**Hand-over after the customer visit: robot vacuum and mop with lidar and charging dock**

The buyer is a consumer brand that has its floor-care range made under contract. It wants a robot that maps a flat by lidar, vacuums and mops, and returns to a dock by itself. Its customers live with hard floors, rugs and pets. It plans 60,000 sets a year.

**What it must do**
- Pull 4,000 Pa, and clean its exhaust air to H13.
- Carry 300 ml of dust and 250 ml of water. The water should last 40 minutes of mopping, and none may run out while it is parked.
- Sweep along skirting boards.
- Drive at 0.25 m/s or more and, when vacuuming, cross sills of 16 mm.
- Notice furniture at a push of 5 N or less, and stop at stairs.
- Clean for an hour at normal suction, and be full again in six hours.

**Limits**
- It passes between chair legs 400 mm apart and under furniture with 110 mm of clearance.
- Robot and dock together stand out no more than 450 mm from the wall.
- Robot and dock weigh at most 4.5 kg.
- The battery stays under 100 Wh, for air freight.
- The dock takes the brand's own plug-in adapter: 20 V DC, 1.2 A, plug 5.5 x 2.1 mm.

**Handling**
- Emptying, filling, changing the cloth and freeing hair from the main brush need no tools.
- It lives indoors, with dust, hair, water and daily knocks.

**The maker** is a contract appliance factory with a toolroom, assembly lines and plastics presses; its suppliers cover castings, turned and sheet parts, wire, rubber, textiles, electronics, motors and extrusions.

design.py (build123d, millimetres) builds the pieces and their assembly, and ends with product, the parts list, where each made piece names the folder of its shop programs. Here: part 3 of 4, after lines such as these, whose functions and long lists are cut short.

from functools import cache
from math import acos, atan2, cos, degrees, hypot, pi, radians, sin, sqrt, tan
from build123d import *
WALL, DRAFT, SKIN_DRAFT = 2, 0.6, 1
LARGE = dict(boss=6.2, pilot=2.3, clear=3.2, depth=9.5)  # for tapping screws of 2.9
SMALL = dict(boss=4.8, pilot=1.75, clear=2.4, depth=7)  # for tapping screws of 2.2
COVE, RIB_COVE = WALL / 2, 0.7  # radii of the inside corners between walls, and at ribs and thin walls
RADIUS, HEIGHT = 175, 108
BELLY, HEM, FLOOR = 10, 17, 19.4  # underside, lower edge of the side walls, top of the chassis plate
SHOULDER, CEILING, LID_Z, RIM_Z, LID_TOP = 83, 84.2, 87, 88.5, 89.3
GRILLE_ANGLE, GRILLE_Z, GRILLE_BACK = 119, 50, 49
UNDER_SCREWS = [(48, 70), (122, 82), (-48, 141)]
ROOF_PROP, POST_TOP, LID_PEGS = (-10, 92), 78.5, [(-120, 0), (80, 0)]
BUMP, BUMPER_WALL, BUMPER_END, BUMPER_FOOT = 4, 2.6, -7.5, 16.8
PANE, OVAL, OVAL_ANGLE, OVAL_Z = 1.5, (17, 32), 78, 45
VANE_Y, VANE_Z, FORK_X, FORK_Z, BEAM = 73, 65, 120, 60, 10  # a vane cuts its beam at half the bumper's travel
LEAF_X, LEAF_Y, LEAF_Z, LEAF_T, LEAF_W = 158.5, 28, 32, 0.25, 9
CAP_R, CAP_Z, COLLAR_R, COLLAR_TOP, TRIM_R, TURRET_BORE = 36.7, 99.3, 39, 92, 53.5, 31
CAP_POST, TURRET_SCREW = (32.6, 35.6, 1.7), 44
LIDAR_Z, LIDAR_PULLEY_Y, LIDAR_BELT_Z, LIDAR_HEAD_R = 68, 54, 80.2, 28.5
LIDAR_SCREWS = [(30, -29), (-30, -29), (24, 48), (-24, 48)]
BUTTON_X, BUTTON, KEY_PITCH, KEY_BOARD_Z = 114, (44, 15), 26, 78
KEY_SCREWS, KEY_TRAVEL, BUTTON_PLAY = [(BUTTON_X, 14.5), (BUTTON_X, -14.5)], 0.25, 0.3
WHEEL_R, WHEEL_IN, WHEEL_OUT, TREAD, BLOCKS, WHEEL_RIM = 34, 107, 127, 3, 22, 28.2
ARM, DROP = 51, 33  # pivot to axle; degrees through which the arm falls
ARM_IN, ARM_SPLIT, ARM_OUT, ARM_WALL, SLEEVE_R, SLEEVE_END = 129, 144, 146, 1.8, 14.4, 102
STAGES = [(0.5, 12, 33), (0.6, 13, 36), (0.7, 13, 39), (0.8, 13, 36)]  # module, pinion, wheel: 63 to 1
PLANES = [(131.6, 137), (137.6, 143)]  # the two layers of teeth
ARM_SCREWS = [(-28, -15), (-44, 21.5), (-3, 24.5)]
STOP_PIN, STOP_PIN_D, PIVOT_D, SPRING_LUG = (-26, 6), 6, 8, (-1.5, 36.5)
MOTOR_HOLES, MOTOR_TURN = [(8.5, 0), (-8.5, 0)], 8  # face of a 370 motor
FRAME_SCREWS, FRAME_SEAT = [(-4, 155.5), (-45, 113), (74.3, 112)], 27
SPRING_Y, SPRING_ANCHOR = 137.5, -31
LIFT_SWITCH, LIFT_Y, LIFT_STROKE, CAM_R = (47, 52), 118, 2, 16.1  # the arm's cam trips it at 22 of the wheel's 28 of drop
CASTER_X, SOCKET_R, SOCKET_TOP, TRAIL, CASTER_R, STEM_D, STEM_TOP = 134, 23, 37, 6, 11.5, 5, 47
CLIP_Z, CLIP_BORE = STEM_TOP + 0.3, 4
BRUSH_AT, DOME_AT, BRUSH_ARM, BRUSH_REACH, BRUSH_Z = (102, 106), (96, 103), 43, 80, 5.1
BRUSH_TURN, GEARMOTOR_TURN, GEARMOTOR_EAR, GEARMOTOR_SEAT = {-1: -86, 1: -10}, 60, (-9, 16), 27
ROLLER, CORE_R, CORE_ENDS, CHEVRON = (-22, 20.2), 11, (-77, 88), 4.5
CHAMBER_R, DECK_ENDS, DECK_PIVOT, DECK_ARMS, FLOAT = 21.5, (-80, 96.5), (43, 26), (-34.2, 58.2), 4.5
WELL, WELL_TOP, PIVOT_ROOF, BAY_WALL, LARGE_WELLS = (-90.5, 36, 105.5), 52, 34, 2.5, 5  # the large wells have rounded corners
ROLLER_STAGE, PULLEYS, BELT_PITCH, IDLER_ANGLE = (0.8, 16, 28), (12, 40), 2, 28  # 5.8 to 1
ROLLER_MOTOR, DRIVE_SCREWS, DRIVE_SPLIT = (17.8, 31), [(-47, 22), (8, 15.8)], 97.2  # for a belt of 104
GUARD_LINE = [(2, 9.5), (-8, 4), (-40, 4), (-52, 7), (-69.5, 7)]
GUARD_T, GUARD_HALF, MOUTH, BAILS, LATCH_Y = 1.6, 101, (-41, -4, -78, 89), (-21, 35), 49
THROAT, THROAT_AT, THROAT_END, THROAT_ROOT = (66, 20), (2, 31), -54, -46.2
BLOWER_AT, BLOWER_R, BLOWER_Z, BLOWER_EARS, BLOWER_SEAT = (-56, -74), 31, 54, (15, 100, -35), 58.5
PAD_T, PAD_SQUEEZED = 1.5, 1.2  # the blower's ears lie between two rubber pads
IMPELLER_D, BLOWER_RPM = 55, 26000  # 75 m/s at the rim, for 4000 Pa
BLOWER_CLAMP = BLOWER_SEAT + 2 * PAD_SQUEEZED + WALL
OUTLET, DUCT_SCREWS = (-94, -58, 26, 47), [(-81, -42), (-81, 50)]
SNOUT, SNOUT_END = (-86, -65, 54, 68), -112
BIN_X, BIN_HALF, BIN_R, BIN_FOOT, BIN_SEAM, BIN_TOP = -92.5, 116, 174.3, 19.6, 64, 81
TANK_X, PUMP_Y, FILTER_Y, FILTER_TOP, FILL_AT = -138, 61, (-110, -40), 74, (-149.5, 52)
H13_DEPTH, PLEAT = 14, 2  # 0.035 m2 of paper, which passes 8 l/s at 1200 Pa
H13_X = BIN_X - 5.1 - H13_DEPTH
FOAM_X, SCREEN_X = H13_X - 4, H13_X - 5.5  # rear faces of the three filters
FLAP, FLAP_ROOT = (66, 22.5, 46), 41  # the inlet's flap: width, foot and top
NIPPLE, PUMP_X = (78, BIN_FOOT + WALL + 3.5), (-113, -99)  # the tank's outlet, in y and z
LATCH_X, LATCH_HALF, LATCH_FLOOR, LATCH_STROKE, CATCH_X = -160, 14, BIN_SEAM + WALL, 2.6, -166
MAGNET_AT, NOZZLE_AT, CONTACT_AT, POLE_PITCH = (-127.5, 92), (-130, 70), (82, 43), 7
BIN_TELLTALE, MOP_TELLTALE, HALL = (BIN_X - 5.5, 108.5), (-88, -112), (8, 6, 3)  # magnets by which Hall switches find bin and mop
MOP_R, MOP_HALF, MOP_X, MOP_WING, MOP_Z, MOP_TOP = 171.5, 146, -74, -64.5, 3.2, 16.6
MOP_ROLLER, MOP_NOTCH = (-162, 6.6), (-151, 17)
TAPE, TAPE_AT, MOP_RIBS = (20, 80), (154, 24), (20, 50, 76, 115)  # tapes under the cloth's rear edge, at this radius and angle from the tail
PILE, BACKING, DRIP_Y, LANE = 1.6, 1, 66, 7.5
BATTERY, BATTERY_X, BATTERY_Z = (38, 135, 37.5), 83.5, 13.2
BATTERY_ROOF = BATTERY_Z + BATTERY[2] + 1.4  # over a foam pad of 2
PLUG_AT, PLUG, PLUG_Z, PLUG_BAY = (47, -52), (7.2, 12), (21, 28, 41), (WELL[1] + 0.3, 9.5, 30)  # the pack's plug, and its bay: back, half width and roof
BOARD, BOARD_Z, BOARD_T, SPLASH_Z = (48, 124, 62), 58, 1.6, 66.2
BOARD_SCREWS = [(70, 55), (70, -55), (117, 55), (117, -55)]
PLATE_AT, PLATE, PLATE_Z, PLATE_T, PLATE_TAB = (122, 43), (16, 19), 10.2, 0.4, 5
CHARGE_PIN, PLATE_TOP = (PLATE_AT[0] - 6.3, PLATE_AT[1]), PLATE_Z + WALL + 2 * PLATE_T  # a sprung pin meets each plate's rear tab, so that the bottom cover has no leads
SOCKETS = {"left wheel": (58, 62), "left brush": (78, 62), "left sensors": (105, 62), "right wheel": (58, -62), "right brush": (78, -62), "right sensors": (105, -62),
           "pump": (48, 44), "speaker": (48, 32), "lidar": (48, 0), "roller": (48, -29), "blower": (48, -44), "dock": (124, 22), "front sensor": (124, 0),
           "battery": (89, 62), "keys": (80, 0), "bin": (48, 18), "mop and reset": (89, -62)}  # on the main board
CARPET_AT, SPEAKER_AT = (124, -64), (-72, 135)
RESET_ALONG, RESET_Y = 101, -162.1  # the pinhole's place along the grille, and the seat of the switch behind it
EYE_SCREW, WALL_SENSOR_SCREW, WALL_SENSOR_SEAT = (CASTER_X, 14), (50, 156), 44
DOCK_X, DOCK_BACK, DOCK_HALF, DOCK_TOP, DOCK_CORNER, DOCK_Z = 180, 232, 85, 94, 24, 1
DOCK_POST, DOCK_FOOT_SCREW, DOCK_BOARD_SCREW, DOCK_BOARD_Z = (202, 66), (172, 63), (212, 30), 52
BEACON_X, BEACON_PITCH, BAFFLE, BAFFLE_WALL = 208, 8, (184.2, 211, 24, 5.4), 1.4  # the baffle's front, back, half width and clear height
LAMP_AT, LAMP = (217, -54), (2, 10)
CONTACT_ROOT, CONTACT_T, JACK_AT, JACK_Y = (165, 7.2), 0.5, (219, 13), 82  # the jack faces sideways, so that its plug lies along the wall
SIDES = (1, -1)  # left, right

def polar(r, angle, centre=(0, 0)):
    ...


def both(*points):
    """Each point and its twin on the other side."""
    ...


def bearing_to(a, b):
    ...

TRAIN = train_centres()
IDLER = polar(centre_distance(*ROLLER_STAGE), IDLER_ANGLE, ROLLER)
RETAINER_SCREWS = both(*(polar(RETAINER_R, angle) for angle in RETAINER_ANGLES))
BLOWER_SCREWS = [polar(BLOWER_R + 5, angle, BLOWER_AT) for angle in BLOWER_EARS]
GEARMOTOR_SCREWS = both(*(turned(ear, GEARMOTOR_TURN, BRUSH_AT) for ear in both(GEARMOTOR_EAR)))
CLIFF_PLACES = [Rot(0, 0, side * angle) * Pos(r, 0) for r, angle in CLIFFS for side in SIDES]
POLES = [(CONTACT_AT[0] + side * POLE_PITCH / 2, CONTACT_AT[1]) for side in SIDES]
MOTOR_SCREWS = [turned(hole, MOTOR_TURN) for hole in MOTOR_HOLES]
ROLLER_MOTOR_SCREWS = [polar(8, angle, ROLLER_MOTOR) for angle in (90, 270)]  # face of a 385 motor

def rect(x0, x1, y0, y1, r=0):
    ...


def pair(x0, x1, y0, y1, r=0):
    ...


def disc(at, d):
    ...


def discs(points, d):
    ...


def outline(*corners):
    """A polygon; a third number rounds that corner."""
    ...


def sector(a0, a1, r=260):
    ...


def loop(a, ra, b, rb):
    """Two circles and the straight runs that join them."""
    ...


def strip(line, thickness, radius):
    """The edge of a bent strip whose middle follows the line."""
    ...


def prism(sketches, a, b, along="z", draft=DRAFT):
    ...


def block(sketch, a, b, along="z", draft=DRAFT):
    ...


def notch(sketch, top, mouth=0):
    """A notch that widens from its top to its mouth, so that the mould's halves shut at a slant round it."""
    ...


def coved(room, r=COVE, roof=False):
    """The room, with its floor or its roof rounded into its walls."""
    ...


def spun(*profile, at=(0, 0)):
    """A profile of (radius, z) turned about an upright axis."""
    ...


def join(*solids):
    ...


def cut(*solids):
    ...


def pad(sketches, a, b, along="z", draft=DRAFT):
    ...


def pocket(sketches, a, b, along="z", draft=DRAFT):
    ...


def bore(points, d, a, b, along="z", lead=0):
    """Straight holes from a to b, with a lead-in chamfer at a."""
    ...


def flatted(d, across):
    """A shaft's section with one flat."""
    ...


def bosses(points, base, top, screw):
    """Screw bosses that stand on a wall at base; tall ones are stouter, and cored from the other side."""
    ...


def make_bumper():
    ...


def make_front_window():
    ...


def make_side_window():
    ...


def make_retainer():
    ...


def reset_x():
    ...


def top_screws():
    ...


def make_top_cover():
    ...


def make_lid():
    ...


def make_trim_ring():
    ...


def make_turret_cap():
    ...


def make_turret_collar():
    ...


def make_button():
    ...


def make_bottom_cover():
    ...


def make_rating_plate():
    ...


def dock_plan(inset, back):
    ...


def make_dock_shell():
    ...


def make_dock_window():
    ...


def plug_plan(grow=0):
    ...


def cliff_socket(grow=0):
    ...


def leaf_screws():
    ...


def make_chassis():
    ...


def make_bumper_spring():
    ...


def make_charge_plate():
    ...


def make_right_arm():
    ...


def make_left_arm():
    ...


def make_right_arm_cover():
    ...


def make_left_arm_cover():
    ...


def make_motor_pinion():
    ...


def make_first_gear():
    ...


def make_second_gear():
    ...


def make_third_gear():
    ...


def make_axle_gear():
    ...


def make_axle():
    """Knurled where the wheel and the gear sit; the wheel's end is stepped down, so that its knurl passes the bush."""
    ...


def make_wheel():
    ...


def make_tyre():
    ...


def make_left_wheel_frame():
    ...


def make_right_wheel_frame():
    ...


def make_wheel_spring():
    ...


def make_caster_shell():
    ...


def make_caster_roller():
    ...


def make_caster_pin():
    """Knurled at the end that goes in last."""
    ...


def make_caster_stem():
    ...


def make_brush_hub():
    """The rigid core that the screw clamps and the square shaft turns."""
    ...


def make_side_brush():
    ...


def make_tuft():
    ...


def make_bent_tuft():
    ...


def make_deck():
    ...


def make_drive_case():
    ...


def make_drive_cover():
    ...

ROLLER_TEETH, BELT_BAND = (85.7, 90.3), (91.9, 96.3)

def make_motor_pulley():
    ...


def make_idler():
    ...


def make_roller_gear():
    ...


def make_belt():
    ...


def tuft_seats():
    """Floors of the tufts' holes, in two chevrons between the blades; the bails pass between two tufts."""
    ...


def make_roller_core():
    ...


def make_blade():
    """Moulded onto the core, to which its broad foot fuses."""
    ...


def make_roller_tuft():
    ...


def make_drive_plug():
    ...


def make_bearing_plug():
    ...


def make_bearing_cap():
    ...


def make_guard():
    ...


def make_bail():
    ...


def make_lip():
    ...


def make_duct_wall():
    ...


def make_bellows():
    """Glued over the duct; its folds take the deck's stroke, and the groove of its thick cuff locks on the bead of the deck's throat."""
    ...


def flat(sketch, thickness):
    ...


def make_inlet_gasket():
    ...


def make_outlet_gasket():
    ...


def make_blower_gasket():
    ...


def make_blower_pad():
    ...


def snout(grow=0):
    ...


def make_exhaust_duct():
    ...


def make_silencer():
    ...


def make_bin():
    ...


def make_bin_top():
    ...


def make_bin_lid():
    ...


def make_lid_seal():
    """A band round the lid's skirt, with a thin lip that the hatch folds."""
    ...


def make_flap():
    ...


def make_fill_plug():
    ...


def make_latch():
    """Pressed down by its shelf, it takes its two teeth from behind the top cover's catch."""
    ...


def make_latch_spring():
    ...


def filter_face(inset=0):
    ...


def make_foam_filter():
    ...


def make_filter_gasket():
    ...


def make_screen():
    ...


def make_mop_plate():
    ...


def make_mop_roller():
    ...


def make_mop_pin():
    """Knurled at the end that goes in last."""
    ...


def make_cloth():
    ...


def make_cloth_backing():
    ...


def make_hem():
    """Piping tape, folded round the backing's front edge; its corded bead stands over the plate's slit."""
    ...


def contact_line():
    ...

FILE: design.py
def make_dock_contact():
    with BuildPart() as contact:
        pad(strip(contact_line(), CONTACT_T, 1.2), -4, 4, "y", 0)
        bore([(CONTACT_ROOT[0], 0)], SMALL["clear"], CONTACT_ROOT[1] - 1, CONTACT_ROOT[1] + 1)
    return contact.part


def dock_floor():
    inset = WALL + 0.7
    return dock_plan(inset, DOCK_BACK - inset)


def make_dock_base():
    floor, posts, feet, seat = DOCK_Z + WALL, both(DOCK_POST), both(DOCK_FOOT_SCREW), DOCK_TOP - 12
    with BuildPart() as base:
        pad(dock_floor(), DOCK_Z, floor)
        pad(discs(posts, 12.6), floor, seat)
        pocket(discs(posts, 9), DOCK_Z, seat - WALL)
        bore(posts, LARGE["clear"], seat - WALL, seat)
        pad(discs(feet, 8), floor, 5)
        bore(feet, 4.8, DOCK_Z, 3.2)
        bore(feet, SMALL["clear"], DOCK_Z, 5)
        bosses(both(DOCK_BOARD_SCREW), floor, DOCK_BOARD_Z, SMALL)
        roots = both((CONTACT_ROOT[0], PLATE_AT[1]))
        pad(discs(roots, SMALL["boss"] + 0.2), floor, CONTACT_ROOT[1])
        bore(roots, SMALL["pilot"], CONTACT_ROOT[1], DOCK_Z, lead=0.3)
        x, z = JACK_AT
        pad(rect(x - 9, x + 9, JACK_Y - 2.2, JACK_Y), floor, z + 8, draft=0.5)
        bore([(x, z)], 8.1, JACK_Y + 1, JACK_Y - 3, "y")
    return base.part


def baffle_windows():
    (front, _, half, height), seat = BAFFLE, DOCK_BOARD_Z + BOARD_T
    return [notch(window, seat + height - RIB_COVE, seat) for window in (rect(front, front + 2, -0.9, 0.9), *pair(front, front + 2, BEACON_PITCH + 0.1, half - 2.6))]


def make_beacon_baffle():
    """Gives each lamp a cell: a slit cuts the middle beam to 7 degrees a side, and the two outer beams end at the centre line."""
    (front, back, half, height), wall, vane = BAFFLE, BAFFLE_WALL, BEACON_PITCH / 2
    seat, screws = DOCK_BOARD_Z + BOARD_T, both(DOCK_BOARD_SCREW)
    with BuildPart() as baffle:
        pad(rect(front, back, -half, half, 1), seat, seat + height + wall)
        pad([loop(at, 3.2, (back - 4, side * (half - 1)), 3.4) for at, side in zip(screws, SIDES)], seat, seat + wall)
        cells = [rect(front + wall, back - wall, wall / 2 - vane, vane - wall / 2, 0.9), *pair(front + wall, back - wall, vane + wall / 2, half - wall, 0.9)]
        cut(*(coved(cell, RIB_COVE, roof=True) for cell in prism(cells, seat, seat + height)))
        cut(*baffle_windows())
        bore(screws, SMALL["clear"], seat, seat + wall)
    return baffle.part


def make_light_pipe():
    """From the lamp on the board up into the slot of the shell, under whose roof its shoulders lie."""
    roof, half = DOCK_TOP - WALL - 0.4, LAMP[1] / 2 - 0.05
    edge = [(2, DOCK_BOARD_Z + BOARD_T + 1.6), (half, roof - 2), (half + 1.5, roof - 2), (half + 1.5, roof), (half, roof), (half, DOCK_TOP - 0.3)]
    return flat(outline(*edge, *((-y, z) for y, z in edge[::-1])), LAMP[0] - 0.1)


def bare_board(shape, holes):
    with BuildPart() as board:
        pad(shape, 0, BOARD_T, draft=0)
        bore(holes, 2.7, 0, BOARD_T)
    return board.part


def make_battery_pad():
    return flat(rect(-10, 10, -40, 40), 2)


def make_splash_cover():
    # roofs the main board; the leads come in under its open sides
    x0, x1, half = BOARD
    seat, (battery_x, battery_y) = BOARD_Z + BOARD_T, SOCKETS["battery"]
    with BuildPart() as cover:
        pad(rect(x0 - 3, x1 + 1.5, -half - 3, half + 3, 4), SPLASH_Z, SPLASH_Z + 1.8)
        pad(discs(BOARD_SCREWS, 7.4), SPLASH_Z, seat)
        pocket(discs(BOARD_SCREWS, 4.8), SPLASH_Z + 1.8, seat + 1.2)
        bore(BOARD_SCREWS, SMALL["clear"], seat, seat + 1.2)
        x, y = SOCKETS["keys"]
        pocket([rect(battery_x - 7.5, battery_x + 7.5, battery_y - 18, half + 5, 1), rect(x - 4, x + 4, y - 7, y + 7, 1)], SPLASH_Z, SPLASH_Z + 1.8)
    return cover.part


MAIN_OUTLINE = (BOARD[0], BOARD[1], -BOARD[2], BOARD[2])
KEY_OUTLINE = (BUTTON_X - 25, BUTTON_X + 22, -18.5, 18.5)
DOCK_OUTLINE = (DOCK_X + 14, DOCK_BACK - 8, LAMP_AT[1] - 3, 38)


def make_main_board():
    return bare_board(rect(*MAIN_OUTLINE, 2), BOARD_SCREWS)


def make_key_board():
    return bare_board(rect(*KEY_OUTLINE, 2), KEY_SCREWS)

def make_dock_board():
    return bare_board(rect(*DOCK_OUTLINE, 2), both(DOCK_BOARD_SCREW))




def pan_screw(d, length, head, height, pointed=True):
    tip = [(0.1 * d, -length), (d / 2, 0.8 * d - length)] if pointed else [(0.38 * d, -length), (d / 2, 0.12 * d - length)]
    with BuildPart() as screw:
        join(spun((0, -length), *tip, (d / 2, 0), (head / 2, 0), (head / 2, 0.55 * height), (0.32 * head, height), (0, height)))
        pocket([rect(-0.24 * head, 0.24 * head, -0.12 * d, 0.12 * d), rect(-0.12 * d, 0.12 * d, -0.24 * head, 0.24 * head)], height, 0.4 * height)
    return screw.part


def dowel(d, length):
    with BuildPart() as pin:
        join(spun((0, 0), (0.4 * d, 0), (d / 2, 0.1 * d), (d / 2, length - 0.1 * d), (0.4 * d, length), (0, length)))
    return pin.part


def ring(outer, inner, a, b):
    with BuildPart() as part:
        pad(disc((0, 0), outer) - disc((0, 0), inner) if inner else disc((0, 0), outer), a, b, draft=0)
    return part.part


def make_axle_bush():
    a, b = ARM_IN - 6, ARM_IN + WALL
    with BuildPart() as bush:
        join(spun((2.525, a), (4, a), (4, b), (5, b), (5, b + 1), (2.525, b + 1)))
    return bush.part


def make_wheel_motor():
    with BuildPart() as motor:
        pad(disc((0, 0), 24.4), ARM_IN - 31, ARM_IN, draft=0)
        fillet(motor.edges().group_by(Axis.Z)[-1], 0.8)  # the edge of its drawn can
        pad(disc((0, 0), 6.4), ARM_IN, ARM_IN + 1.5)
        pad([disc((0, 0), 24), rect(0, 17, -6, 6)], ARM_IN - 32.6, ARM_IN - 31)  # Hall board and its socket
        pad(rect(11, 17, -6, 6), ARM_IN - 37, ARM_IN - 32.6, draft=0)
        bore([(0, 0)], 2.06, ARM_IN - 33, ARM_IN + 2)
        bore([(0, 0)], 19, ARM_IN - 27, ARM_IN - 5)
        bore(MOTOR_HOLES, 2.5, ARM_IN, ARM_IN - 4)
    return motor.part


def make_wheel_rotor():
    with BuildPart() as rotor:
        pad(disc((0, 0), 2), ARM_IN - 36.5, PLANES[0][0] + 0.4, draft=0)
        pad(flatted(2, 1.5), PLANES[0][0] + 0.4, PLANES[0][1], draft=0)
        pad(disc((0, 0), 18), ARM_IN - 26.8, ARM_IN - 5.2, draft=0)
        pad(disc((0, 0), 14), ARM_IN - 36, ARM_IN - 33.6)  # eight-pole disc of the encoder
    return rotor.part


def make_roller_motor():
    face = -DECK_ENDS[0]
    with BuildPart() as motor:
        pad(disc((0, 0), 27.7), face - 38, face, draft=0)
        pad(disc((0, 0), 10), face - 41, face + 2, draft=0)
        pad(pair(-0.25, 0.25, 8, 11), face - 38, face - 43, draft=0)
        bore([(0, 0)], 2.36, face - 39, face + 3)
        bore([(0, 0)], 21, face - 33, face - 5)
        bore([(0, 8), (0, -8)], 2.5, face, face - 4)
    return motor.part


def make_roller_rotor():
    face = -DECK_ENDS[0]
    with BuildPart() as rotor:
        pad(disc((0, 0), 2.3), face - 38.5, BELT_BAND[0] - 1.1, draft=0)
        pad(flatted(2.3, 2), BELT_BAND[0] - 1.1, DRIVE_SPLIT - 0.5, draft=0)
        pad(disc((0, 0), 20), face - 32.8, face - 5.2, draft=0)
    return rotor.part


def make_gearmotor():
    with BuildPart() as motor:
        pad(loop((0, 0), 10, (-22, 0), 13), FLOOR + 0.3, FLOOR + 14, draft=0)
        pad([loop(ear, 2.8, (ear[0], 0), 3.5) for ear in both(GEARMOTOR_EAR)], GEARMOTOR_SEAT, GEARMOTOR_SEAT + WALL)
        pad(disc((-22, 0), 24.4), FLOOR + 14, FLOOR + 33, draft=0)
        pad([rect(-22.25, -21.75, side * 7, side * 9) for side in SIDES], FLOOR + 33, FLOOR + 36)
        bore(both(GEARMOTOR_EAR), SMALL["clear"], GEARMOTOR_SEAT, GEARMOTOR_SEAT + WALL)
        bore([(0, 0)], 7.1, FLOOR, FLOOR + 12)
        bore([(0, 0)], 16, FLOOR + 3, FLOOR + 8)
    return motor.part


def make_gearmotor_shaft():
    with BuildPart() as shaft:
        pad(disc((0, 0), 7), 15, FLOOR + 11.8, draft=0)
        pad(disc((0, 0), 15), FLOOR + 3.1, FLOOR + 7.9, draft=0)
        pad(rect(-2.4, 2.4, -2.4, 2.4), 7, 15, draft=0)
        bore([(0, 0)], 2, 7, 14)
    return shaft.part


def make_blower():
    z0, z1 = SNOUT[2:]
    with BuildPart() as blower:
        pad(disc(BLOWER_AT, 2 * BLOWER_R), z0, z1, draft=0)
        pad(snout(), BLOWER_AT[1], SNOUT_END, "y", 0)
        pad([loop(at, 4.6, BLOWER_AT, 6) for at in BLOWER_SCREWS], BLOWER_SEAT + PAD_SQUEEZED, BLOWER_CLAMP - PAD_SQUEEZED)
        pad(disc(BLOWER_AT, 32), z1, z1 + 7.6, draft=4)
        pocket(disc(BLOWER_AT, 2 * BLOWER_R - 3), z0 + 1.5, z1 - 1.5, draft=0)
        pocket(snout(-1.5), BLOWER_AT[1], SNOUT_END, "y", 0)
        bore([BLOWER_AT], 23, z0, z0 + 2)
        bore([BLOWER_AT], 3.06, z1 - 2, z1 + 7)
        bore(BLOWER_SCREWS, SMALL["boss"] + 0.8, z0, z1)
    return blower.part


def make_impeller():
    z0, z1 = SNOUT[2:]
    with BuildPart() as impeller:
        pad(disc((0, 0), IMPELLER_D), z1 - 3.2, z1 - 2)
        pad(disc((0, 0), IMPELLER_D) - disc((0, 0), 23), z0 + 2.2, z0 + 3.2)
        vane = outline((12, 0), (12.4, 1), polar(IMPELLER_D / 2 - 0.1, -36), polar(IMPELLER_D / 2 - 0.1, -38.5))
        pad([Rot(0, 0, angle) * vane for angle in range(0, 360, 40)], z0 + 3.2, z1 - 3.2, draft=0)
        pad(disc((0, 0), 3), z1 - 2, z1 + 6.9, draft=0)
    return impeller.part


def make_lidar_base():
    lobe, top = (0, LIDAR_PULLEY_Y), LIDAR_BELT_Z - 2
    with BuildPart() as base:
        pad(loop((0, 0), 35, lobe, 14), LIDAR_Z, top, draft=0)
        pad([loop(at, 3.4, (0, at[1] / 2), 6) for at in LIDAR_SCREWS], LIDAR_Z, LIDAR_Z + WALL)
        pad(disc(lobe, 24.4), LIDAR_Z, LIDAR_Z - 7.5, draft=0)
        pad(rect(20, 31, -6, 6), LIDAR_Z, LIDAR_Z - 4, draft=0)
        bore([(0, 0)], 64, top, top - 3)
        bore([(0, 0)], 32.1, top, LIDAR_Z + 2.5)
        bore([lobe], 2.06, top, LIDAR_Z - 5)
        bore(LIDAR_SCREWS, SMALL["clear"], LIDAR_Z, top)
    return base.part


def make_lidar_head():
    r, z = LIDAR_HEAD_R, LIDAR_BELT_Z
    with BuildPart() as head:
        join(spun((0, LIDAR_Z + 2.6), (16, LIDAR_Z + 2.6), (16, z - 4), (r - 1, z - 4), (r - 1, z - 0.9), (r - 2, z - 0.9), (r - 2, z + 0.9), (r - 1, z + 0.9), (r - 1, z + 2), (r, z + 2), (r, HEIGHT - 5, 2), (0, HEIGHT - 5)))
        cut(block(rect(-9, 8, COLLAR_TOP - 0.5, CAP_Z - 0.3, 3), -r - 1, -r + 5, "y", 0))
        pad([disc((-4.5, COLLAR_TOP + 3.3), 5), disc((3.5, COLLAR_TOP + 3.3), 6)], -r + 5, -r + 3, "y")  # laser and receiver
    return head.part


def make_lidar_pulley():
    z = LIDAR_BELT_Z
    with BuildPart() as wheel:
        join(spun((0, LIDAR_Z - 4.9), (1, LIDAR_Z - 4.9), (1, z - 1.7), (5.8, z - 1.7), (5.8, z - 0.9), (4.6, z - 0.9), (4.6, z + 0.9), (5.8, z + 0.9), (5.8, z + 1.7), (0, z + 1.7)))
    return wheel.part


def make_lidar_belt():
    band = lambda grow: loop((0, 0), LIDAR_HEAD_R - 2 + grow, (0, LIDAR_PULLEY_Y), 4.6 + grow)
    return flat(band(1.5) - band(0), 1.5)


def make_battery():
    length, width, height = BATTERY
    with BuildPart() as pack:
        pad(rect(-length / 2, length / 2, 0, height, 9), -width / 2, width / 2, "y", 0)
    return pack.part


def make_battery_plug():
    with BuildPart() as half:
        pad(plug_plan(), *PLUG_Z[:2], draft=0)
    return half.part


def make_battery_socket():
    with BuildPart() as half:
        pad(plug_plan(1), *PLUG_Z[1:], draft=0)
        pad(plug_plan(2.4), PLUG_BAY[2] - 1.2, PLUG_BAY[2])
    return half.part


def make_front_sensor():
    low, high = SOCKET_TOP + 4, 58
    with BuildPart() as bar:
        pad((disc((0, 0), 312) - disc((0, 0), 288)) & sector(-29, 29), low, high, draft=0)
        pad([loop(at, 3.2, (146, at[1]), 4) for at in both(EYE_SCREW)], STEM_TOP, STEM_TOP + WALL)
        join(*(Rot(0, 0, angle) * block(disc((0, 49), d), 150, 160, "x", 0) for angle, d in ((-23, 8), (0, 11), (23, 8))))
        bore(both(EYE_SCREW), SMALL["clear"], STEM_TOP, STEM_TOP + WALL)
    return bar.part


def make_wall_sensor():
    with BuildPart() as sensor:
        pad(rect(-22, -8, -2, 6), -11, 11, draft=0)
        pad(loop((0, 0), 3, (-9, 1.5), 3.2), -1, 1)
        pad(discs([(-15, -4), (-15, 4)], 5), 6, 7.5, "y")
        bore([(0, 0)], SMALL["clear"], -1, 1)
    return sensor.part


def make_cliff_sensor():
    with BuildPart() as sensor:
        pad(rect(-4.3, 4.3, -11.1, 11.1), HEM, HEM + 8, draft=0)
        pad(cliff_socket(), HEM + 8, HEM + 13, draft=0)
        pad(pair(-3.5, 3.5, 0.3, 10), HEM, HEM - 2.2)
    return sensor.part


def make_bump_switch():
    with BuildPart() as fork:
        pad([rect(-3, BEAM, -4.5, 4.5, 1), rect(BEAM - 3.2, BEAM + 3.2, -6.5, 6.5)], 0, WALL)
        pad(pair(BEAM - 3.2, BEAM + 3.2, 2.5, 6.5), WALL, 11, draft=0)
        bore([(0, 0)], SMALL["clear"], 0, WALL)
    return fork.part


def make_lift_switch():
    x, z = LIFT_SWITCH
    with BuildPart() as switch:
        pad(rect(x - 6.65, x + 6.65, -2.65, 2.65), z, z + 6.5, draft=0)
        bore([(ARM, 0)], 2.1, z, z + 1)
        bore([(ARM, 0)], 3.1, z + 1, z + 1.6 + LIFT_STROKE)
    return switch.part


def make_lift_plunger():
    z, tip = LIFT_SWITCH[1], WHEEL_R + SLEEVE_R
    with BuildPart() as plunger:
        join(spun((0, tip), (1, tip, 0.9), (1, z + 1), (1.5, z + 1), (1.5, z + 1.6), (0, z + 1.6), at=(ARM, 0)))
    return plunger.part


def make_key_switch():
    with BuildPart() as switch:
        pad(rect(-3, 3, -3, 3), 0, 3.5, draft=0)
        bore([(0, 0)], 3.6, 3.5, 1.5)
    return switch.part


def make_pump():
    floor, (back, front) = BIN_FOOT + WALL, PUMP_X
    with BuildPart() as pump:
        pad(rect(back, front, 66, 88, 1), floor, floor + 16, draft=0)
        pad(rect(back + 1, front - 1, floor, floor + 15.4, 4), 88, 107, "y", 0)
        pad(disc(NIPPLE, 3), back, back - 5, "x", 0)
        pad(disc(((back + front) / 2, NOZZLE_AT[1]), 3), floor + 16, floor + 21, draft=0)
    return pump.part


def make_hall_switch():
    length, width, height = HALL
    return flat(rect(0, length, -width / 2, width / 2, 0.5), height)


def make_contact(pin):
    """A pole of the pump's supply: a sprung pin on the robot, a flat pad on the bin."""
    with BuildPart() as contact:
        pad(disc((0, 0), 4), 0, 4, draft=0)
        if pin:
            pad(disc((0, 0), 1.6), 0, -pin)
    return contact.part


def make_charge_pin():
    with BuildPart() as pin:
        join(spun((0, PLATE_TOP), (0.8, PLATE_TOP), (0.8, HEM - 2), (2, HEM - 2), (2, HEM - 0.8), (2.8, HEM - 0.8), (2.8, HEM), (2, HEM), (2, FLOOR + 1), (0.75, FLOOR + 1), (0.75, FLOOR + 5), (0, FLOOR + 5)))
    return pin.part


def make_h13_filter():
    with BuildPart() as pack:
        pad(filter_face() - filter_face(2), 0, H13_DEPTH, draft=0)
        y0, y1 = FILTER_Y[0] + 1, FILTER_Y[1] - 1
        folds = [(y0 + k * PLEAT / 2, 0.2 + (H13_DEPTH - 2.4) * (k % 2)) for k in range(2 * (y1 - y0) // PLEAT + 1)]
        pad(outline(*folds, *((y, z + 2) for y, z in folds[::-1])), BIN_FOOT + WALL + 1, FILTER_TOP - 1, "y", 0)
    return pack.part


def make_speaker():
    with BuildPart() as speaker:
        join(spun((0, 0), (14, 0), (14, 5), (12.5, 5), (4, 3), (0, 4)))
    return speaker.part


def make_clip():
    with BuildPart() as clip:
        pad(disc((0, 0), 9) - disc((0, 0), CLIP_BORE) - outline((0, -1.5), (5, -2), (5, 2), (0, 1.5)), 0, 0.7)
    return clip.part


def make_dock_pad():
    with BuildPart() as foot:
        join(spun((0, -1), (4.2, -1), (5, 0), (0, 0)))
    return foot.part


def make_jack():
    with BuildPart() as jack:
        join(spun((0, -13), (3.25, -13), (3.25, -8), (4, -8), (4, 0), (5, 0), (5, 2), (2.85, 2), (2.85, -7), (1, -7), (1, 1), (0, 1)))
    return jack.part


def make_jack_nut():
    with BuildPart() as nut:
        pad(outline(*(polar(7.5, angle) for angle in range(0, 360, 60))) - disc((0, 0), 8), 0, 4, draft=0)
    return nut.part


# Placing

FACING_X, FACING_Y = Location(Plane.YZ), Location(Plane.XZ)
FLIP = Rot(180, 0, 0)


def spindle(side, at, turn=0, out=0):
    """For a piece whose z runs across the robot toward that side."""
    return Pos(at[0], side * out, at[1]) * Rot(-90 * side, 0, 0) * Rot(0, 0, -side * turn)


def on_arm(at):
    return ARM + at[0], WHEEL_R + at[1]


def meshed(driver, turn, driver_teeth, driven, driven_teeth):
    """The turn at which a gear's gaps meet its driver's teeth."""
    line = bearing_to(driver, driven)
    return line + 180 - (180 - (line - turn) * driver_teeth) / driven_teeth


def train_turns():
    turns = [0]
    for (_, pinion, wheel), driver, driven in zip(STAGES, TRAIN, TRAIN[1:]):
        turns.append(meshed(driver, turns[-1], pinion, driven, wheel))
    return turns


def each(piece, places):
    return [place * piece for place in places]


def down(points, z):
    return [Pos(x, y, z) for x, y in points]


def up(points, z):
    return [Pos(x, y, z) * FLIP for x, y in points]


def in_train(index):
    return [spindle(side, on_arm(TRAIN[index]), train_turns()[index]) for side in SIDES]


def brush_place(side, arm=0):
    return Pos(BRUSH_AT[0], side * BRUSH_AT[1]) * Rot(0, 0, BRUSH_TURN[side] + 120 * arm)


if __name__ == "__main__":
    large, (small, board_screw, long) = pan_screw(2.9, 9.5, 5.5, 2.4), (pan_screw(2.2, length, 4.2, 1.8) for length in (6.5, 8, 9.5))
    motor_screw, washer, magnet, tape = pan_screw(2.5, 5, 5, 2.1, False), ring(7, 3.2, 0, 0.5), ring(8, 0, 0, 3), flat(rect(-TAPE[0] / 2, TAPE[0] / 2, -TAPE[1] / 2, TAPE[1] / 2), 0.3)
    home, axle_at, drive_face = Location(), on_arm(TRAIN[-1]), -DECK_ENDS[0]
    arm_place, caster, roller = Pos(ARM, 0, WHEEL_R) * Rot(90, 0, 0), Pos(CASTER_X, 0), Pos(ROLLER[0], 0, ROLLER[1])
    roller_turn = meshed(IDLER, 0, ROLLER_STAGE[1], ROLLER, ROLLER_STAGE[2]) % (360 / ROLLER_STAGE[2])
    rolled = roller * Rot(0, -roller_turn, 0)
    brushes, keys = [brush_place(side) for side in SIDES], [(BUTTON_X + side * KEY_PITCH / 2, 0) for side in SIDES]
    tapes = lambda z: [Rot(0, 0, 180 - side * TAPE_AT[1]) * Pos(TAPE_AT[0], 0, z) for side in SIDES]
    flap = Pos(BIN_X - WALL - (BIN_SEAM - FLAP_ROOT) * tan(radians(DRAFT)), THROAT_AT[0], FLAP_ROOT) * Rot(0, DRAFT, 0) * Pos(-0.5, 0) * FACING_X
    key_plunger, reset = ring(3.5, 0, 1.5 + KEY_TRAVEL, 5), Pos(reset_x(), RESET_Y, GRILLE_Z) * Rot(90 - DRAFT, 0, 0)
    dock_contacts, bay_wall = both((CONTACT_ROOT[0], PLATE_AT[1])), WELL[0] + BAY_WALL
    assembly = Compound(children=[
        home * make_chassis(),  # Chassis-1
        home * make_bottom_cover(),  # Bottom cover-1
        Pos(0, 0, BELLY) * make_rating_plate(),  # Rating plate-1
        *each(make_charge_plate(), down(both(PLATE_AT), PLATE_Z)),  # Charge plate
        *each(make_charge_pin(), down(both(CHARGE_PIN), 0)),  # Charge pin
        *each(large, up(both(*UNDER_SCREWS), HEM)),  # Bottom screw
        home * make_top_cover(),  # Top cover-1
        *each(large, up(top_screws(), POST_TOP - WALL)),  # Top screw
        home * make_lid(),  # Lid-1
        home * make_trim_ring(),  # Trim ring-1
        home * make_turret_collar(),  # Turret collar-1
        home * make_turret_cap(),  # Turret cap-1
        *each(long, down([(side * TURRET_SCREW, 0) for side in SIDES], LID_Z)),  # Turret screw
        Pos(BUTTON_X, 0) * make_button(),  # Button-1
        Pos(0, 0, KEY_BOARD_Z) * make_key_board(),  # Key board-1
        *each(make_key_switch(), down(keys, KEY_BOARD_Z + BOARD_T)),  # Key switch
        *each(key_plunger, down(keys, KEY_BOARD_Z + BOARD_T)),  # Key plunger
        reset * make_key_switch(),  # Reset switch-1
        reset * key_plunger,  # Reset plunger-1
        *each(small, up(KEY_SCREWS, KEY_BOARD_Z)),  # Key board screw
        home * make_bumper(),  # Bumper-1
        home * make_front_window(),  # Front window-1
        *each(make_side_window(), [Rot(0, 0, side * OVAL_ANGLE) for side in SIDES]),  # Side window
        home * make_retainer(),  # Retainer-1
        *each(small, up(RETAINER_SCREWS, BUMPER_FOOT - 1.1)),  # Retainer screw
        *each(make_bumper_spring(), [Pos(LEAF_X, LEAF_Y, LEAF_Z), Pos(LEAF_X, -LEAF_Y, LEAF_Z) * FLIP]),  # Bumper spring
        *each(small, [Pos(LEAF_X + LEAF_T, y, z) * FACING_X for y, z in leaf_screws()]),  # Spring screw
        *each(make_bump_switch(), down(both((FORK_X, VANE_Y)), FORK_Z)),  # Bump switch
        *each(small, down(both((FORK_X, VANE_Y)), FORK_Z + WALL)),  # Switch screw
        home * make_left_wheel_frame(),  # Left wheel frame-1
        home * make_right_wheel_frame(),  # Right wheel frame-1
        *each(large, down(both(*FRAME_SCREWS), FRAME_SEAT + WALL)),  # Frame screw
        *each(make_lift_switch(), down(both((0, LIFT_Y)), 0)),  # Lift switch
        *each(make_lift_plunger(), down(both((0, LIFT_Y)), 0)),  # Lift plunger
        *each(make_wheel_spring(), [Pos(SPRING_ANCHOR, side * SPRING_Y, WHEEL_R + SPRING_LUG[1]) * FACING_X for side in SIDES]),  # Wheel spring
        arm_place * make_left_arm(),  # Left arm-1
        arm_place * make_right_arm(),  # Right arm-1
        arm_place * make_left_arm_cover(),  # Left arm cover-1
        arm_place * make_right_arm_cover(),  # Right arm cover-1
        *each(small, [spindle(side, on_arm(at), 0, ARM_SPLIT + 1.2) for side in SIDES for at in ARM_SCREWS]),  # Arm screw
        *each(make_wheel_motor(), [spindle(side, on_arm((0, 0)), MOTOR_TURN) for side in SIDES]),  # Wheel motor
        *each(make_wheel_rotor(), in_train(0)),  # Wheel rotor
        *each(motor_screw, [spindle(side, on_arm(at), 0, ARM_IN + WALL) for side in SIDES for at in MOTOR_SCREWS]),  # Wheel motor screw
        *each(make_motor_pinion(), in_train(0)),  # Motor pinion
        *each(make_first_gear(), in_train(1)),  # First gear
        *each(make_second_gear(), in_train(2)),  # Second gear
        *each(make_third_gear(), in_train(3)),  # Third gear
        *each(make_axle_gear(), in_train(4)),  # Axle gear
        *each(dowel(2, 16), [spindle(side, on_arm(at), 0, ARM_IN) for side in SIDES for at in TRAIN[1:4]]),  # Gear pin
        *each(make_axle_bush(), in_train(4)),  # Axle bush
        *each(make_axle(), in_train(4)),  # Axle
        *each(make_wheel(), [spindle(side, axle_at) for side in SIDES]),  # Wheel
        *each(make_tyre(), [spindle(side, axle_at) for side in SIDES]),  # Tyre
        caster * make_caster_shell(),  # Caster shell-1
        caster * make_caster_stem(),  # Caster stem-1
        Pos(CASTER_X, 0, CLIP_Z) * make_clip(),  # Caster clip-1
        spindle(1, (CASTER_X - TRAIL, CASTER_R)) * make_caster_roller(),  # Caster roller-1
        spindle(1, (CASTER_X - TRAIL, CASTER_R), 0, -12) * make_caster_pin(),  # Caster pin-1
        *each(make_gearmotor(), [Pos(BRUSH_AT[0], side * BRUSH_AT[1]) * Rot(0, 0, side * GEARMOTOR_TURN) for side in SIDES]),  # Brush motor
        *each(make_gearmotor_shaft(), brushes),  # Brush shaft
        *each(small, down(GEARMOTOR_SCREWS, GEARMOTOR_SEAT + WALL)),  # Brush motor screw
        *each(make_brush_hub(), brushes),  # Brush hub
        *each(make_side_brush(), brushes),  # Side brush
        *each(make_tuft(), [brush_place(side, arm) for side, arm in ((1, 0), (1, 1), (1, 2), (-1, 0), (-1, 2))]),  # Tuft
        brush_place(-1, 1) * make_bent_tuft(),  # Bent tuft-1
        *each(pan_screw(2, 6, 4, 1.6, False), up(both(BRUSH_AT), 5.3)),  # Brush screw
        home * make_deck(),  # Deck-1
        FACING_Y * make_drive_case(),  # Drive case-1
        FACING_Y * make_drive_cover(),  # Drive cover-1
        *each(pan_screw(2.2, 25, 4.2, 1.8), [spindle(-1, at, 0, DRIVE_SPLIT + WALL) for at in DRIVE_SCREWS]),  # Drive screw
        spindle(-1, ROLLER_MOTOR) * make_roller_motor(),  # Roller motor-1
        spindle(-1, ROLLER_MOTOR) * make_roller_rotor(),  # Roller rotor-1
        *each(motor_screw, [spindle(-1, at, 0, drive_face + WALL) for at in ROLLER_MOTOR_SCREWS]),  # Roller motor screw
        spindle(-1, ROLLER_MOTOR) * make_motor_pulley(),  # Motor pulley-1
        spindle(-1, IDLER) * make_idler(),  # Idler-1
        spindle(-1, IDLER, 0, drive_face + WALL) * dowel(3, 18),  # Idler pin-1
        FACING_Y * make_belt(),  # Belt-1
        spindle(-1, ROLLER, roller_turn) * make_roller_gear(),  # Roller gear-1
        spindle(-1, ROLLER, 0, drive_face + 0.3) * ring(16, 10.7, 0, 5),  # Drive bearing outer-1
        spindle(-1, ROLLER, 0, drive_face + 0.3) * ring(10.6, 8, 0, 5),  # Drive bearing inner-1
        rolled * make_roller_core(),  # Roller core-1
        *each(make_blade(), [rolled * Rot(0, turn, 0) for turn in (0, 180)]),  # Blade
        *each(make_roller_tuft(), [rolled * seat for seat in tuft_seats()]),  # Roller tuft
        spindle(1, ROLLER, roller_turn, CORE_ENDS[0]) * make_drive_plug(),  # Drive plug-1
        spindle(-1, ROLLER, 0, -CORE_ENDS[1]) * make_bearing_plug(),  # Bearing plug-1
        spindle(1, ROLLER, 0, CORE_ENDS[1] - 7) * dowel(3, 12),  # Roller pin-1
        spindle(1, ROLLER, 0, CORE_ENDS[1] + 2) * ring(7, 4.4, 0, 3),  # End bearing outer-1
        spindle(1, ROLLER, 0, CORE_ENDS[1] + 2) * ring(4.3, 3, 0, 3),  # End bearing inner-1
        spindle(1, ROLLER, 0, CORE_ENDS[1] + 1.5) * make_bearing_cap(),  # Bearing cap-1
        home * make_guard(),  # Guard-1
        *each(make_bail(), [Pos(0, y) for y in BAILS]),  # Bail
        Pos(GUARD_LINE[-1][0] - 1, 0) * FACING_X * make_lip(),  # Lip-1
        home * make_duct_wall(),  # Duct wall-1
        *each(small, down(DUCT_SCREWS, WELL_TOP)),  # Duct screw
        home * make_bellows(),  # Bellows-1
        Pos(WELL[0] - 3, 0) * FACING_X * make_inlet_gasket(),  # Inlet gasket-1
        Pos(WELL[0] - 3, 0) * FACING_X * make_outlet_gasket(),  # Outlet gasket-1
        *each(make_contact(WELL[0] - BIN_X), [Pos(WELL[0], *at) * FACING_X for at in POLES]),  # Pump pin
        Pos(*BLOWER_AT, BLOWER_Z - 6.8) * make_blower_gasket(),  # Blower gasket-1
        *each(make_blower_pad(), down(BLOWER_SCREWS, BLOWER_SEAT) + down(BLOWER_SCREWS, BLOWER_CLAMP - PAD_T)),  # Blower pad
        home * make_blower(),  # Blower-1
        Pos(*BLOWER_AT) * make_impeller(),  # Impeller-1
        *each(washer, down(BLOWER_SCREWS, BLOWER_CLAMP)),  # Blower washer
        *each(small, down(BLOWER_SCREWS, BLOWER_CLAMP + 0.5)),  # Blower screw
        home * make_exhaust_duct(),  # Exhaust duct-1
        Rot(0, 0, -127) * Pos(162.5, 0) * FACING_X * make_silencer(),  # Silencer-1
        home * make_lidar_base(),  # Lidar base-1
        home * make_lidar_head(),  # Lidar head-1
        Pos(0, LIDAR_PULLEY_Y) * make_lidar_pulley(),  # Lidar pulley-1
        Pos(0, 0, LIDAR_BELT_Z - 0.75) * make_lidar_belt(),  # Lidar belt-1
        *each(small, down(LIDAR_SCREWS, LIDAR_Z + WALL)),  # Lidar screw
        Pos(BATTERY_X, 0, BATTERY_Z) * make_battery(),  # Battery-1
        Pos(BATTERY_X, 0, BATTERY_ROOF - 2) * make_battery_pad(),  # Battery pad-1
        home * make_battery_plug(),  # Battery plug-1
        home * make_battery_socket(),  # Battery socket-1
        Pos(0, 0, BOARD_Z) * make_main_board(),  # Main board-1
        home * make_splash_cover(),  # Splash cover-1
        *each(board_screw, down(BOARD_SCREWS, BOARD_Z + BOARD_T + 1.2)),  # Board screw
        home * make_front_sensor(),  # Front sensor-1
        *each(small, down(both(EYE_SCREW), STEM_TOP + WALL)),  # Front sensor screw
        *each(make_wall_sensor(), [Pos(x, y, WALL_SENSOR_SEAT + 1) * Rot(180 * (y < 0), 0, -4) for x, y in both(WALL_SENSOR_SCREW)]),  # Wall sensor
        *each(small, down(both(WALL_SENSOR_SCREW), WALL_SENSOR_SEAT + WALL)),  # Wall sensor screw
        *each(make_cliff_sensor(), CLIFF_PLACES),  # Cliff sensor
        Pos(*CARPET_AT) * ring(10, 0, HEM - 1.2, HEM + 8),  # Carpet sensor-1
        Pos(*SPEAKER_AT, FLOOR) * make_speaker(),  # Speaker-1
        home * make_bin(),  # Bin-1
        home * make_bin_top(),  # Bin top-1
        home * make_bin_lid(),  # Bin lid-1
        Pos(0, 0, FILTER_TOP + 1.5 - RIB_COVE) * make_lid_seal(),  # Lid seal-1
        Pos(*FILL_AT, BIN_TOP) * make_fill_plug(),  # Fill plug-1
        home * make_latch(),  # Latch-1
        Pos(LATCH_X, 0, LATCH_FLOOR) * make_latch_spring(),  # Latch spring-1
        Pos(LATCH_X, 0, LATCH_FLOOR + 11.3) * small,  # Latch screw-1
        Pos(LATCH_X, 0, LATCH_FLOOR + 10.8) * washer,  # Latch washer-1
        flap * make_flap(),  # Flap-1
        Pos(H13_X + H13_DEPTH, 0) * FACING_X * make_filter_gasket(),  # Filter gasket-1
        Pos(H13_X, 0) * FACING_X * make_h13_filter(),  # H13 filter-1
        Pos(FOAM_X, 0) * FACING_X * make_foam_filter(),  # Foam filter-1
        Pos(SCREEN_X, 0) * FACING_X * make_screen(),  # Screen-1
        home * make_pump(),  # Pump-1
        *each(make_contact(0), [Pos(BIN_X - 4, *at) * FACING_X for at in POLES]),  # Pump pad
        *each(magnet, down(both(MAGNET_AT), BIN_FOOT + 2.5)),  # Bin magnet
        *each(magnet, down(both(MAGNET_AT), BIN_FOOT - 0.5)),  # Mop magnet
        *each(magnet, [Pos(*BIN_TELLTALE, BIN_FOOT + WALL + COVE + 4) * FACING_X, Pos(*MOP_TELLTALE, MOP_TOP - 3)]),  # Telltale magnet
        *each(make_hall_switch(), [Pos(bay_wall + HALL[2], BIN_TELLTALE[1] + 0.5, FLOOR + COVE) * Rot(0, -90, 0), Pos(bay_wall + COVE, MOP_TELLTALE[1], FLOOR)]),  # Hall switch
        home * make_mop_plate(),  # Mop plate-1
        spindle(1, MOP_ROLLER) * make_mop_roller(),  # Mop roller-1
        spindle(1, MOP_ROLLER, 0, -8) * make_mop_pin(),  # Mop pin-1
        *each(tape, tapes(MOP_Z - 0.3)),  # Hook tape
        *each(tape, tapes(MOP_Z - 0.6)),  # Loop tape
        home * make_cloth(),  # Cloth-1
        Pos(0, 0, PILE) * make_cloth_backing(),  # Cloth backing-1
        home * make_hem(),  # Hem-1
        home * make_dock_shell(),  # Dock shell-1
        home * make_dock_window(),  # Dock window-1
        home * make_dock_base(),  # Dock base-1
        *each(large, up(both(DOCK_POST), DOCK_TOP - 12 - WALL)),  # Dock screw
        *each(small, up(both(DOCK_FOOT_SCREW), 3.2)),  # Dock foot screw
        *each(make_dock_contact(), down(both((0, PLATE_AT[1])), 0)),  # Dock contact
        *each(small, down(dock_contacts, CONTACT_ROOT[1] + CONTACT_T)),  # Contact screw
        Pos(0, 0, DOCK_BOARD_Z) * make_dock_board(),  # Dock board-1
        home * make_beacon_baffle(),  # Beacon baffle-1
        *each(board_screw, down(both(DOCK_BOARD_SCREW), DOCK_BOARD_Z + BOARD_T + BAFFLE_WALL)),  # Dock board screw
        Pos(LAMP_AT[0] - LAMP[0] / 2 + 0.05, LAMP_AT[1]) * FACING_X * make_light_pipe(),  # Light pipe-1

        spindle(1, JACK_AT, 0, JACK_Y) * make_jack(),  # Jack-1
        spindle(1, JACK_AT, 0, JACK_Y - 6.2) * make_jack_nut(),  # Jack nut-1
        *each(make_dock_pad(), down(both((142, 56), (222, 73)), DOCK_Z)),  # Dock pad
    ])

    def copies(piece, count, start=1):
        return [f"{piece}-{number}" for number in range(start, start + count)]

    def made(material, finish, *names, **more):
        return {name: {"folder": name.lower().replace(" ", "_"), "material": material, "finish": finish, **more} for name in names}

    def bought(what, *names, **more):
        return {name: {"bought": what, **more} for name in names}

    def tapped(d, pitch, points, a, b):
        return [{"male": False, "d": d, "pitch": pitch, "from": [x, y, a], "to": [x, y, b]} for x, y in points]

    def put(names, way=None, travel=30, **more):
        return {"put": [names] if isinstance(names, str) else names, **({"from": way, "travel": travel} if way else {}), **more}

    def hinge(name, on, at, axis, **more):
        return {"name": name, "type": "hinge", "on": on, "moves": name, "at": at, "axis": axis, **more}

    def slide(name, on, at, axis, travel, **more):
        return {"name": name, "type": "slide", "on": on, "moves": name, "at": at, "axis": axis, "range": travel, **more}

    def across(at, y):
        return [at[0], y, at[1]]

    X, Y, Z, BACK, RIGHT, DOWN = [1, 0, 0], [0, 1, 0], [0, 0, 1], [-1, 0, 0], [0, -1, 0], [0, 0, -1]
    BLACK, GLOSS, SMOKED, DARK = "#1c1c1e plastic", "#08080a plastic", "#3a3c40 plastic", "#0c0a10 plastic"
    HANDS = [(1, "left", "Left", 1), (2, "right", "Right", -1)]

    pieces = {
        **made("PC-ABS", BLACK, "Chassis", "Bumper"),
        **made("ABS", BLACK, "Bottom cover", "Top cover", "Trim ring", "Retainer", "Deck", "Roller core", "Drive plug", "Bearing plug", "Bearing cap", "Guard", "Mop plate", "Dock shell", "Dock base", "Beacon baffle"),
        **made("PA6-GF30", BLACK, "Left wheel frame", "Right wheel frame", "Left arm", "Right arm", "Left arm cover", "Right arm cover", "Drive case", "Drive cover"),
        **made("ABS", GLOSS, "Turret cap", "Turret collar", "Button"),
        **made("PC", GLOSS, "Lid"),
        **made("PC", "#d8dcd8 plastic", "Splash cover"),
        **made("PC", "clear", "Light pipe"),
        **made("ABS", "#9a9c9e plastic", "Duct wall", "Exhaust duct", "Screen"),
        **made("PC", DARK, "Front window", "Side window", "Dock window"),
        **made("copolyester", SMOKED, "Bin", set=True),
        **made("copolyester", SMOKED, "Bin top", "Bin lid"),
        **made("acetal (POM)", "white plastic", "Motor pinion", "Second gear", "Axle gear", "Motor pulley", "Idler"),
        **made("PA6", "#e6dfc8 plastic", "First gear", "Third gear", "Roller gear"),
        **made("acetal (POM)", BLACK, "Wheel", "Caster shell", "Caster roller", "Mop roller", "Latch"),
        **made("PA6", BLACK, "Brush hub"),
        **made("TPU", "#161616 plastic", "Tyre", "Side brush", "Blade"),
        **made("rubber NR", "black rubber", "Lip", "Blower pad"),
        **made("rubber EPDM", "black rubber", "Bellows", "Flap", "Lid seal"),
        **made("silicone", "dark grey rubber", "Fill plug"),
        **made("foam", "#202020 foam", "Inlet gasket", "Outlet gasket", "Blower gasket", "Filter gasket", "Silencer", "Foam filter", "Battery pad"),
        **made("fabric", "#a8a8a8 fabric", "Cloth"),
        **made("fabric", "#c4c4c4 fabric", "Cloth backing"),
        **made("PET", "#2c2c2e plastic", "Rating plate"),
        **made("brass C260", "nickel", "Charge plate", set=True),
        **made("phosphor bronze", "nickel", "Dock contact", flexible=True),
        **made("stainless spring steel 301", "stainless steel", "Bumper spring", flexible=True),
        **made("stainless steel 304", "stainless steel", "Bail", "Latch spring", "Mop pin"),
        **made("spring steel", "steel", "Wheel spring"),
        **made("cold-heading steel C10C", "nickel", "Axle", "Caster stem", "Caster pin"),
        **made("FR4", "green", "Main board", "Key board", "Dock board"),
        **bought("TAPPING 2.9x9.5", "Bottom screw", "Top screw", "Frame screw", "Dock screw", finish="blackened steel"),
        **bought("TAPPING 2.2x6.5", "Key board screw", "Retainer screw", "Spring screw", "Switch screw", "Arm screw", "Brush motor screw", "Duct screw", "Lidar screw",
                 "Front sensor screw", "Wall sensor screw", "Blower screw", "Latch screw", "Contact screw", "Dock foot screw"),
        **bought("TAPPING 2.2x9.5", "Turret screw"),
        **bought("TAPPING 2.2x8", "Board screw", "Dock board screw"),
        **bought("TAPPING 2.2x25", "Drive screw"),
        **bought("ISO7045 M2.5x5", "Wheel motor screw", "Roller motor screw"),  # these and the brush screws have a locking patch on the thread
        **bought("ISO7045 M2x6", "Brush screw"),
        **bought("ISO7089 M3", "Latch washer", "Blower washer"),
        **bought("ISO2338 2x16", "Gear pin"),
        **bought("ISO2338 3x18", "Idler pin"),
        **bought("ISO2338 3x12", "Roller pin"),
        **bought("DIN6799 4", "Caster clip"),
        **bought("BEARING 688", "Drive bearing outer", "Drive bearing inner"),
        **bought("BEARING 683", "End bearing outer", "End bearing inner"),
        **bought("MAGNET 8x3", "Bin magnet", "Mop magnet", "Telltale magnet"),
        **bought("FOOT 10x1", "Dock pad"),
        **bought("JACK 5.5x2.1", "Jack"),
        **bought("ISO4035 M8x1", "Jack nut"),
        **bought("flanged sintered bronze bush 5 x 8 x 9", "Axle bush", material="sintered bronze", finish="bronze", grams=2.1),
        **bought("GT2 toothed belt 104 x 4", "Belt", material="rubber", finish="black rubber", grams=0.6),
        **bought("DC motor 370, 14.4 V 5200 rpm 4 mNm, with Hall encoder", "Wheel motor", finish="zinc steel", grams=38, threads=tapped(2.5, 0.45, MOTOR_HOLES, ARM_IN, ARM_IN - 4)),
        **bought("DC motor 370, 14.4 V 5200 rpm 4 mNm, with Hall encoder", "Wheel rotor", finish="steel", grams=20),
        **bought("DC motor 385, 14.4 V 8000 rpm 12 mNm", "Roller motor", finish="zinc steel", grams=50, threads=tapped(2.5, 0.45, [(0, 8), (0, -8)], drive_face, drive_face - 4)),
        **bought("DC motor 385, 14.4 V 8000 rpm 12 mNm", "Roller rotor", finish="steel", grams=26),
        **bought("side brush gear motor 14.4 V 2 W, 50 to 1, 160 rpm", "Brush motor", finish="grey plastic", grams=56),
        **bought("side brush gear motor 14.4 V 2 W, 50 to 1, 160 rpm", "Brush shaft", finish="white plastic", grams=4, threads=tapped(2, 0.4, [(0, 0)], 7, 14)),
        **bought(f"brushless blower motor 14.4 V 45 W {BLOWER_RPM} rpm 4000 Pa, with driver", "Blower", finish=BLACK, grams=60),
        **bought(f"brushless blower motor 14.4 V 45 W {BLOWER_RPM} rpm 4000 Pa, with driver", "Impeller", finish="white plastic", grams=14),
        **bought("360 degree lidar 5 V 2 W, with motor and belt", "Lidar base", finish=BLACK, grams=108),
        **bought("360 degree lidar 5 V 2 W, with motor and belt", "Lidar head", finish=GLOSS, grams=70),
        **bought("360 degree lidar 5 V 2 W, with motor and belt", "Lidar pulley", finish="white plastic", grams=1.2),
        **bought("lidar drive belt 1.5 x 220", "Lidar belt", material="rubber", finish="black rubber", grams=0.6),
        **bought("lithium-ion battery pack 4S2P 14.4 V 5200 mAh, with protection board and thermistor", "Battery", finish="#2f9e4f plastic", grams=400),
        **bought("latching panel connector, 3 poles, 10 A", "Battery plug", "Battery socket", finish="white plastic", grams=1.2),
        **bought("obstacle sensor 5 V, two line lasers and an infrared receiver", "Front sensor", finish=DARK, grams=34),
        **bought("time-of-flight wall sensor 3.3 V", "Wall sensor", finish=DARK, grams=4),
        **bought("infrared cliff sensor 3.3 V, with socket", "Cliff sensor", finish="#303034 plastic", grams=3),
        **bought("ultrasonic carpet sensor 3.3 V", "Carpet sensor", finish=DARK, grams=3),
        **bought("Hall switch 3.3 V, potted", "Hall switch", finish=BLACK, grams=0.4),
        **bought("slotted optical switch 3.3 V", "Bump switch", finish=BLACK, grams=1.5),
        **bought("sealed microswitch D2HW 30 V 0.1 A", "Lift switch", finish=BLACK, grams=0.9),
        **bought("sealed microswitch D2HW 30 V 0.1 A", "Lift plunger", finish="white plastic", grams=0.02),
        **bought("tact switch 6 x 6 x 5, 24 V 50 mA", "Key switch", "Key plunger", finish=BLACK, grams=0.2),
        **bought("tact switch 6 x 6 x 5 with leads, 24 V 50 mA", "Reset switch", "Reset plunger", finish=BLACK, grams=0.2),
        **bought("loudspeaker 28 mm 8 ohm 1 W", "Speaker", finish="dark grey plastic", grams=7),
        **bought("peristaltic pump 5 V 0.5 W, 5 ml a minute", "Pump", finish="white plastic", grams=16),  # at rest it pinches its tube shut
        **bought("spring contact pin 4 mm 1 A", "Pump pin", material="brass C360", finish="gold", grams=0.35),
        **bought("flanged spring contact pin 4 mm 3 A", "Charge pin", material="brass C360", finish="gold", grams=0.6),
        **bought("contact pad 4 mm 1 A", "Pump pad", material="brass C360", finish="gold", grams=0.4),
        **bought("pleated H13 air filter 70 x 53 x 14, 0.035 m2", "H13 filter", finish="white plastic", grams=16),
        **bought("nylon bristle tuft", "Tuft", "Bent tuft", material="PA6", finish="#141414 plastic", grams=0.3, flexible=True),
        **bought("nylon bristle tuft 2.5 x 11, with its staple", "Roller tuft", material="PA6", finish="#2a2a2a plastic", grams=0.06, flexible=True),
        **bought("hook and loop tape 20 x 80", "Hook tape", "Loop tape", material="fabric", finish="grey fabric", grams=0.5),
        **bought("piping tape with a cord of 3.4, 292 long", "Hem", material="fabric", finish="#d0d0d0 fabric", grams=3),
    }

    dock = ["Dock shell-1", "Dock window-1", "Dock base-1", "Dock board-1", "Beacon baffle-1", "Light pipe-1", "Jack-1", "Jack nut-1", *copies("Dock pad", 4),
            *(copy for piece in ("Dock screw", "Dock foot screw", "Dock contact", "Contact screw", "Dock board screw") for copy in copies(piece, 2))]
    tufts = {1: copies("Tuft", 3), 2: [*copies("Tuft", 2, 4), "Bent tuft-1"]}
    roller_tufts = copies("Roller tuft", len(tuft_seats()))
    bodies = {
        "chassis": ["Chassis-1"],
        "bumper": ["Bumper-1", "Front window-1", *copies("Side window", 2), "Retainer-1", *copies("Retainer screw", 8)],
        "button": ["Button-1", *copies("Key plunger", 2)],  # it only rests on the plungers, and rocks to press either alone
        "reset": ["Reset plunger-1"],
        "caster": ["Caster shell-1", "Caster stem-1", "Caster clip-1", "Caster pin-1"],
        "caster roller": ["Caster roller-1"],
        "deck": ["Deck-1", "Drive case-1", "Drive cover-1", *copies("Drive screw", 2), "Roller motor-1", *copies("Roller motor screw", 2), "Idler pin-1", "Belt-1",
                 "Drive bearing outer-1", "End bearing outer-1", "Bearing cap-1", "Guard-1", *copies("Bail", 2), "Lip-1"],
        "roller": ["Roller core-1", *copies("Blade", 2), *roller_tufts, "Drive plug-1", "Bearing plug-1", "Roller pin-1", "End bearing inner-1", "Roller gear-1", "Drive bearing inner-1"],
        "idler": ["Idler-1"],
        "roller rotor": ["Roller rotor-1", "Motor pulley-1"],
        "impeller": ["Impeller-1"],
        "lidar": ["Lidar head-1"],
        "lidar pulley": ["Lidar pulley-1"],
        "bin": ["Bin-1", "Bin top-1", "Fill plug-1", "Flap-1", "Latch screw-1", "Latch washer-1", "Latch spring-1", "Filter gasket-1", "H13 filter-1", "Foam filter-1", "Screen-1",
                "Pump-1", *copies("Pump pad", 2), *copies("Bin magnet", 2), "Telltale magnet-1"],
        "bin lid": ["Bin lid-1", "Lid seal-1"],
        "mop": ["Mop plate-1", "Mop pin-1", "Cloth-1", "Cloth backing-1", "Hem-1", "Telltale magnet-2", *(copy for piece in ("Mop magnet", "Hook tape", "Loop tape") for copy in copies(piece, 2))],
        "latch": ["Latch-1"],
        "mop roller": ["Mop roller-1"],
        "dock": dock,
    }
    joints = [
        slide("bumper", "chassis", [RADIUS, 0, OVAL_Z], BACK, [0, BUMP]),  # struck on one side it also yaws a little on its stops, and trips that side's switch
        slide("button", "chassis", [BUTTON_X, 0, LID_Z], DOWN, [-BUTTON_PLAY, KEY_TRAVEL], holds_by=["Key switch-1", "Key plunger-1"]),
        slide("reset", "chassis", list(reset.position), [0, cos(radians(DRAFT)), -sin(radians(DRAFT))], [0, KEY_TRAVEL], holds_by=["Reset switch-1", "Reset plunger-1"]),
        hinge("caster", "chassis", [CASTER_X, 0, SOCKET_TOP], Z),
        hinge("caster roller", "caster", [CASTER_X - TRAIL, 0, CASTER_R], Y),
        hinge("deck", "chassis", across(DECK_PIVOT, 0), Y, range=[0, FLOAT], holds_by="load"),  # it floats: a carpet or a sill lifts it
        hinge("roller", "deck", across(ROLLER, 0), Y),  # it sweeps the floor backward, and its chevrons gather the dirt toward the throat
        hinge("idler", "deck", across(IDLER, -ROLLER_TEETH[1]), Y),
        hinge("roller rotor", "deck", across(ROLLER_MOTOR, -drive_face), Y),
        hinge("impeller", "chassis", [*BLOWER_AT, SNOUT[3]], Z),
        hinge("lidar", "chassis", [0, 0, LIDAR_BELT_Z], Z),
        hinge("lidar pulley", "chassis", [0, LIDAR_PULLEY_Y, LIDAR_BELT_Z], Z),
        slide("bin", "chassis", [BIN_X, 0, BIN_SEAM], BACK, [0, 90], comes_out=True, after={"latch": LATCH_STROKE}),
        slide("latch", "bin", [LATCH_X, 0, LATCH_FLOOR], DOWN, [0, LATCH_STROKE]),
        slide("bin lid", "bin", [TANK_X, 0, BIN_TOP], Z, [0, 20], comes_out=True, after={"latch": LATCH_STROKE, "bin": 90}, holds_by=["Lid seal-1", "Bin top-1"]),
        slide("mop", "bin", [MAGNET_AT[0], 0, BIN_FOOT], DOWN, [0, 10], comes_out=True, lifted=True, holds_by=["Mop magnet-1", "Bin magnet-1"]),
        hinge("mop roller", "mop", across(MOP_ROLLER, 0), Y),
        slide("dock", "chassis", [DOCK_X, 0, DOCK_Z], X, [0, 400], loose=True),  # the dock stands free on the floor, and the robot drives off it
    ]
